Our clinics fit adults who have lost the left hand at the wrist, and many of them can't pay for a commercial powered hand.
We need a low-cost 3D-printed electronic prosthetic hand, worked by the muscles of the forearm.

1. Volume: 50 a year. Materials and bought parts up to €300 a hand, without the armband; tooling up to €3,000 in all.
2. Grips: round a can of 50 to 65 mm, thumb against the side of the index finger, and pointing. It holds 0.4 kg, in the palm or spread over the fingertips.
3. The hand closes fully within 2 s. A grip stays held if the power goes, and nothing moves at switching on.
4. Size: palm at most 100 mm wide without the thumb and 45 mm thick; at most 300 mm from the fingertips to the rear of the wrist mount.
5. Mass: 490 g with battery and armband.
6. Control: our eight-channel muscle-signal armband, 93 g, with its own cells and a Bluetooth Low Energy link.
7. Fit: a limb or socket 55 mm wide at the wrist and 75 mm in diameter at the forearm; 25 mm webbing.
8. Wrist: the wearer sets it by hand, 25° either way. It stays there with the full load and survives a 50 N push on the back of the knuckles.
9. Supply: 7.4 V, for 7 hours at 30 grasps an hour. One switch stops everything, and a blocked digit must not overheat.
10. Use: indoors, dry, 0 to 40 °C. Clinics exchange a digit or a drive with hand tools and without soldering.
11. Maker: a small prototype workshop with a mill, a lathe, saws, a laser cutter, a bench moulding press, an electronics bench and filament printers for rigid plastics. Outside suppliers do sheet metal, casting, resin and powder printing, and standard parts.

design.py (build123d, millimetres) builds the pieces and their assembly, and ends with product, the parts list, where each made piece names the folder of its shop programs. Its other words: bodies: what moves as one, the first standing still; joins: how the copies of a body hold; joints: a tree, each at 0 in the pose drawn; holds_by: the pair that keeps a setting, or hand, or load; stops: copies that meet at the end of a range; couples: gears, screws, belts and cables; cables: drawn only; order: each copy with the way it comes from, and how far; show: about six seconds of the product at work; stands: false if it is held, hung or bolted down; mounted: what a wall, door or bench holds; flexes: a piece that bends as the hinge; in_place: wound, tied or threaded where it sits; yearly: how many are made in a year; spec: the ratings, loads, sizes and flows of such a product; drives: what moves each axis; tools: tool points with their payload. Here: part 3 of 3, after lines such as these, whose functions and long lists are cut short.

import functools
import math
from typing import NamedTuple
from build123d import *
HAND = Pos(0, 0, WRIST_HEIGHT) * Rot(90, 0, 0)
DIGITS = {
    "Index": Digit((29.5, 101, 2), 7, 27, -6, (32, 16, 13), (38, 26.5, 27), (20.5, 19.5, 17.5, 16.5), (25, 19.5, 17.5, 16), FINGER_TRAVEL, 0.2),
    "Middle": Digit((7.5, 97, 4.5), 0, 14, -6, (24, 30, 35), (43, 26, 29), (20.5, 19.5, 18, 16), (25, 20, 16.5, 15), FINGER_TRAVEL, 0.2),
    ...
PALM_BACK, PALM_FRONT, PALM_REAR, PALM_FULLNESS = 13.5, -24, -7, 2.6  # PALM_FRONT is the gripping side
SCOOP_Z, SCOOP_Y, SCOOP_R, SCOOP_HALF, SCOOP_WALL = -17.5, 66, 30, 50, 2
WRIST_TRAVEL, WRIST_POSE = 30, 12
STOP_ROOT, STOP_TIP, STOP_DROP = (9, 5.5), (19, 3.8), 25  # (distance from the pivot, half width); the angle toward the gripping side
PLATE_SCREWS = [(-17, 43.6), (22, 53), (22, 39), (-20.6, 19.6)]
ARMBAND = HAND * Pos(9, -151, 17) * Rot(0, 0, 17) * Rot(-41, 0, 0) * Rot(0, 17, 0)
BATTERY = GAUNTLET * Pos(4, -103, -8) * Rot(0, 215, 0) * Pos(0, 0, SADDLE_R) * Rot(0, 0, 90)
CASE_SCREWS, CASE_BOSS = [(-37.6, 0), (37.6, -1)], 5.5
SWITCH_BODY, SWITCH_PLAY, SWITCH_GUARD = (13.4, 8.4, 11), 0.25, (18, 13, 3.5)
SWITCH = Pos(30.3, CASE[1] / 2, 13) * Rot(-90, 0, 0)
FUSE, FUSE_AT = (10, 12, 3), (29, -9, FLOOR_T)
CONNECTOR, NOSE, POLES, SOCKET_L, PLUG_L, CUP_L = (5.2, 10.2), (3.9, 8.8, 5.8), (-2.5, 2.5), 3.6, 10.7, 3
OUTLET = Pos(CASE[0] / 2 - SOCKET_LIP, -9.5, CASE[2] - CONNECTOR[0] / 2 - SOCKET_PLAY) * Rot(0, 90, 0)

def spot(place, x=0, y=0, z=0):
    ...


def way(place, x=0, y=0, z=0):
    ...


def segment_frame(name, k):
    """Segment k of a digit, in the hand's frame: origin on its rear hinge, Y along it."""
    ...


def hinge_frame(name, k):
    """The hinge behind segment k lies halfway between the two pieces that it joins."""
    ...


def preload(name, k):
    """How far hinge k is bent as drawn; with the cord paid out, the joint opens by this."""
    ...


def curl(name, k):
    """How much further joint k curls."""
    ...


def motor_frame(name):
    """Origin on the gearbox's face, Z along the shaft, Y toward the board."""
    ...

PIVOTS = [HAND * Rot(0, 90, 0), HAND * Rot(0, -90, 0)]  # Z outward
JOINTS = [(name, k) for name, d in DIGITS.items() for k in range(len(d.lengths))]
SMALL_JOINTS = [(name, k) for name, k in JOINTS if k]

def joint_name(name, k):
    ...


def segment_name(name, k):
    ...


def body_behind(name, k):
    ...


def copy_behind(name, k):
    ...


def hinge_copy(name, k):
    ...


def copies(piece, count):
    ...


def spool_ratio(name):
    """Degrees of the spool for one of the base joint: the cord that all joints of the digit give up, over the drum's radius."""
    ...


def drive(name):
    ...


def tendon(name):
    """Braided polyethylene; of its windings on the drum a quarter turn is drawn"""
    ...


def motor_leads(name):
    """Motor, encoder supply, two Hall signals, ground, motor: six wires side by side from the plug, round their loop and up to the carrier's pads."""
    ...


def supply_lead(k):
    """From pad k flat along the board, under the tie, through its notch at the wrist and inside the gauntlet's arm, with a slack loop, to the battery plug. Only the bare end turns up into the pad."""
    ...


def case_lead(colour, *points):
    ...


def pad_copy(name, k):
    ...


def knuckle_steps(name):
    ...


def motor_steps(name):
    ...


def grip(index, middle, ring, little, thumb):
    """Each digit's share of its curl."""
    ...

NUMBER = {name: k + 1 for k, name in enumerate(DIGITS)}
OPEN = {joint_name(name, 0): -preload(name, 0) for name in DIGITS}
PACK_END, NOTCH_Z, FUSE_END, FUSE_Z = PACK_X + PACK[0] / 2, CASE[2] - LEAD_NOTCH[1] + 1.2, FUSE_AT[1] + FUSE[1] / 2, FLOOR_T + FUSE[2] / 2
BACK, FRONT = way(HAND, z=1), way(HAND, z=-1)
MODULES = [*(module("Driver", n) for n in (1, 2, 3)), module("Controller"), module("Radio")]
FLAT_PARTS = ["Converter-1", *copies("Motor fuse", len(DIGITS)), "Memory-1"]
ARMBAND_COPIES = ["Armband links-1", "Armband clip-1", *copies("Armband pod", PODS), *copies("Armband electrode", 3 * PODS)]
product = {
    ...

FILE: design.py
    "bodies": {
        "forearm": ["Gauntlet-1", *copies("Friction washer", 2)],
        "palm": [
            "Palm-1", "Palm pad-1", "Motor housing-1", "Retaining plate-1", "Guide pin-1", "Carrier board-1", "Cable tie-1", "Board insert-1", "Board spacer-1", "Board screw-1",
            *(c for piece in ("Pivot screw", "Pivot nut", "Pivot sleeve") for c in copies(piece, 2)),
            *(c for piece in ("Pivot washer", "Disc spring") for c in copies(piece, 4)),
            *(c for piece in ("Plate insert", "Plate screw") for c in copies(piece, len(PLATE_SCREWS))),
            *(c for piece in ("Gearmotor", "Gearmotor encoder", "Motor plug", "Lead bead", "Bearing outer", "Base hinge", "Keeper screw") for c in copies(piece, len(DIGITS))),
            *(c for parts in MODULES for c in parts),
            *FLAT_PARTS,
        ],
        **{joint_name(name, k): [f"{segment_name(name, k)}-1", pad_copy(name, k), *([hinge_copy(name, k)] if k else [])] for name, k in JOINTS},
        **{f"{name.lower()} spool": [f"{piece}-{n}" for piece in ("Gearmotor shaft", "Spool", "Set screw", "Bearing inner")] for name, n in NUMBER.items()},
    },
    "joins": [
        *([hinge_copy(name, k), f"{segment_name(name, k)}-1", "snap"] for name, k in JOINTS),
        *([hinge_copy(name, k), copy_behind(name, k), "snap"] for name, k in SMALL_JOINTS),
        *([pad_copy(name, k), f"{segment_name(name, k)}-1", "glue"] for name, k in JOINTS),
        ["Palm pad-1", "Palm-1", "glue"],
        # Each insert is drawn at the size of its hole, d + 1; its knurl stands 0.2 beyond that and is melted in. The spools' set screws get thread locker
        *([insert, "Motor housing-1", "press"] for insert in ("Board insert-1", *copies("Plate insert", len(PLATE_SCREWS)))),
        *([f"Bearing inner-{n}", f"Spool-{n}", "press"] for n in NUMBER.values()),
        ["Guide pin-1", "Motor housing-1", "glue"],
        ["Motor housing-1", "Palm-1", "snap"],
        *([parts[2], "Carrier board-1", "solder"] for parts in MODULES),
        *([part, "Carrier board-1", "solder"] for part in FLAT_PARTS),
        ["Cable tie-1", "Carrier board-1", "tie"],
        *([bead, "Carrier board-1", "glue"] for bead in copies("Lead bead", len(DIGITS))),
        ["Switch-1", "Battery case-1", "snap"],
        ["Fuse-1", "Battery case-1", "glue"],
        ["Battery foam-1", "Battery lid-1", "glue"],
        *([f"Motor plug-{n}", f"Gearmotor encoder-{n}", "press"] for n in NUMBER.values()),
        ["Battery plug-1", "Battery socket-1", "press"],
    ],
    "joints": [
        {"name": "wrist", "type": "hinge", "on": "forearm", "moves": "palm", "at": spot(HAND), "axis": way(HAND, x=1),
         "range": [-WRIST_TRAVEL - WRIST_POSE, WRIST_TRAVEL - WRIST_POSE], "holds_by": ["Friction washer-1", "Palm-1"]},
        # The hinges open a digit to the low end of its range. There the spool pays out 5 mm more, so that a knock on an open digit meets a slack cord.
        *({"name": joint_name(name, k), "type": "hinge", "on": body_behind(name, k), "moves": joint_name(name, k), "flexes": hinge_copy(name, k),
           "at": spot(HAND * hinge_frame(name, k)), "axis": way(HAND * hinge_frame(name, k), x=-1), "range": [-preload(name, k), curl(name, k)]} for name, k in JOINTS),
        *({"name": f"{name.lower()} spool", "type": "hinge", "on": "palm", "moves": f"{name.lower()} spool", "at": spot(HAND * motor_frame(name)), "axis": way(HAND, x=1)} for name in DIGITS),
    ],
    "stops": [{"joint": "wrist", "at": side * WRIST_TRAVEL - WRIST_POSE, "between": ["Palm-1", "Gauntlet-1"]} for side in (-1, 1)],
    # One cord serves all joints of a digit: they really share its travel by their stiffness and by what they touch, not in fixed ratios
    "couples": [
        *({"follows": f"{name.lower()} spool", "drive": joint_name(name, 0), "ratio": spool_ratio(name), "cable": True} for name in DIGITS),
        *({"follows": joint_name(name, k), "drive": joint_name(name, 0), "ratio": curl(name, k) / curl(name, 0), "cable": True} for name, k in SMALL_JOINTS),
    ],
    "drives": [drive(name) for name in DIGITS],
    # The hand holds 0.4 kg, either against the palm or spread over the fingertips; both are listed at once
    "tools": [
        {"on": "Palm-1", "at": spot(HAND, 5, SCOOP_Y, SCOOP_Z - SCOOP_R), "payload_kg": 0.4},
        *({"on": f"{name} tip-1", "at": spot(HAND * segment_frame(name, len(d.lengths) - 1), y=d.lengths[-1]), "payload_kg": 0.1} for name, d in DIGITS.items()),
    ],
    # Supply, 7.4 V: pack (8.5 A), fuse, rocker switch (6 A; the stop: it cuts the drives), socket and plug, two orange leads to J1, suppressor; feeds the two regulators.
    # Motor rail, 6 V, 1.8 A and 3 A at peaks: from a step-down converter on the carrier; feeds the drivers. Five motors pulsed at their limit draw 1.7 A from it, and five stalled 2.8 A, which is 2.5 A from the pack.
    # Logic, 5 V, 70 mA: from the controller's regulator; feeds the drivers' logic, the radio, the encoders, the current amplifiers, the multiplexer, the shift register and the memory.
    # With 20 mA for 30 grasps an hour the mean is 90 mA, so a charge lasts 8 hours; an 8.4 V charger takes the plug's place, with the switch on.
    # Motors: little and ring on driver 1, middle on driver 2, index and thumb on driver 3, each through wires 1 and 6 of its lead, a shunt that is read both ways and its own polyfuse.
    # That holds 0.16 A and trips from 0.37 A: it passes a grasp, and cuts off a motor that is left stalled (2.8 W) within seconds, before it is 5 K warmer.
    # Encoders: wires 2 to 5 of the same lead; both channels go to pins of the controller. The datum is set at fitting, by closing the empty hand. The counts are written to a
    # ferroelectric memory every 5 ms, and the gearboxes hold the spools while the supply is off; so at switching on nothing moves, and each digit goes on from where it stood.
    # The armband runs on its own cells and reaches the controller through the radio. There are no brakes and no fan.
    "cables": [
        *(tendon(name) for name in DIGITS),
        *(wire for name in DIGITS for wire in motor_leads(name)),
        *(supply_lead(k) for k in range(2)),
        case_lead("red", ((PACK_END, 1, NOTCH_Z), (1, 0, 0)), ((FUSE_AT[0] - 4.2, 0.5, 12), (0, -0.1, -1)), ((FUSE_AT[0] - 2.5, FUSE_END, FUSE_Z), (0, -1, -0.6))),
        case_lead("red", ((FUSE_AT[0] + 2.5, FUSE_END, FUSE_Z), (0, 1, 0.6)), (spot(SWITCH, 3, 0, -SWITCH_BODY[2] - 4), (0.2, 0.6, 1))),
        case_lead("red", (spot(SWITCH, -3, 0, -SWITCH_BODY[2] - 4), (0, -1, 0)), ((27.5, -7, 13.5), (0.1, -1, 0.3)), (spot(OUTLET, 0, POLES[0], -SOCKET_L - CUP_L), (1, 0, 0.2))),
        case_lead("black", ((PACK_END, -1, NOTCH_Z), (1, 0, 0)), (spot(OUTLET, 0, POLES[1], -SOCKET_L - CUP_L), (1, 0, 0))),
    ],

    # Each cord is threaded through its passage and its spool's eye and knotted before the motor is laid in. Its free end is led through palm and digit as the module
    # goes down, and tied in the fingertip with one spare turn on the drum. To renew one, the module comes out and the plate off.
    "order": [
        {"put": ["Palm-1"]},
        {"put": ["Palm pad-1"], "from": FRONT, "travel": 10},
        *({"put": [piece], "from": way(HAND, y=-1), "travel": 12} for k in (1, 2) for piece in (f"Pivot washer-{k + 2}", f"Pivot nut-{k}")),
        *(step for name in DIGITS for step in knuckle_steps(name)),
        {"group": "module", "steps": [
            {"put": ["Motor housing-1"]},
            {"put": copies("Plate insert", len(PLATE_SCREWS)), "from": FRONT, "travel": 8},
            {"put": ["Board insert-1", "Guide pin-1"], "from": BACK, "travel": 14},
            *(step for name in DIGITS for step in ({"group": f"{name} motor", "steps": motor_steps(name)}, {"put": [f"@{name} motor"], "from": FRONT, "travel": 20})),
            {"put": ["Retaining plate-1"], "from": FRONT, "travel": 10},
            {"put": copies("Plate screw", len(PLATE_SCREWS)), "from": FRONT, "travel": 10},
        ]},
        {"put": ["@module"], "from": BACK, "travel": 35},
        {"put": ["Board spacer-1"], "from": BACK, "travel": 15},
        {"put": copies("Motor plug", len(DIGITS)), "from": BACK, "travel": 15},
        {"group": "board", "steps": [
            {"put": ["Carrier board-1"]},
            {"put": ["Cable tie-1"], "in_place": "tied"},
            {"put": FLAT_PARTS, "from": BACK, "travel": 10},
            *({"put": parts, "from": BACK, "travel": 10} for parts in MODULES),
            *({"put": [bead], "in_place": "poured"} for bead in copies("Lead bead", len(DIGITS))),
        ]},
        {"put": ["@board"], "from": BACK, "travel": 20},
        {"put": ["Board screw-1"], "from": BACK, "travel": 15},
        {"group": "gauntlet", "steps": [{"put": ["Gauntlet-1"]}, *({"put": [f"Friction washer-{k}"], "from": way(place, z=-1), "travel": 15} for k, place in enumerate(PIVOTS, 1))]},
        {"put": ["@gauntlet"], "from": way(HAND * Rot(-STOP_DROP, 0, 0), y=-1), "travel": 35},
        *({"put": [piece], "from": way(place, z=1), "travel": 20} for k, place in enumerate(PIVOTS, 1)
          for piece in (f"Pivot sleeve-{k}", f"Pivot washer-{k}", f"Disc spring-{k}", f"Disc spring-{k + 2}", f"Pivot screw-{k}")),
        {"group": "battery", "steps": [
            {"put": ["Battery case-1"]},
            {"put": ["Fuse-1", "Battery-1"], "from": way(BATTERY, z=1), "travel": 25},
            {"put": ["Switch-1"], "from": way(BATTERY * SWITCH, z=1), "travel": 20},
            {"put": ["Battery socket-1"], "from": way(BATTERY, z=1), "travel": 10},
            {"group": "lid", "steps": [{"put": ["Battery lid-1"]}, {"put": ["Battery foam-1"], "from": way(BATTERY, z=-1), "travel": 5}]},
            {"put": ["@lid"], "from": way(BATTERY, z=1), "travel": 10},
            {"put": copies("Lid screw", len(CASE_SCREWS)), "from": way(BATTERY, z=1), "travel": 10},
        ]},
        {"put": ["@battery"], "from": way(HAND, x=-1), "travel": 40},
        {"put": ["Battery plug-1"], "from": way(BATTERY * OUTLET, z=1), "travel": 10},
        {"put": ARMBAND_COPIES, "from": way(ARMBAND, y=-1), "travel": 30},
    ],
    "show": [
        {"move": OPEN, "seconds": 0.5},
        {"move": grip(0.7, 0.65, 0.6, 0.75, 0.25), "seconds": 1.2},
        {"move": {"wrist": -20}, "seconds": 0.6},
        {"move": {**OPEN, "wrist": 0}, "seconds": 1.1},
        {"move": grip(0.75, 0.7, 0.65, 0.8, 0.58), "seconds": 1.2},
        {"move": grip(-0.25, 0.7, 0.65, 0.8, 0.3), "seconds": 1.2},
        {"move": grip(-0.25, 0.7, 0.65, 0.8, 0.7), "seconds": 0.5},
        {"move": grip(0, 0, 0, 0, 0), "seconds": 1},
    ],
    "stands": False,
    "mounted": ["Gauntlet-1", "Battery case-1", "Armband links-1"],
    "spec": {"grams": 490, "volts": 7.4, "loads": [{"on": "Palm-1", "newtons": 50, "way": FRONT, "at": spot(HAND, 0, 88, PALM_BACK)}]},
}
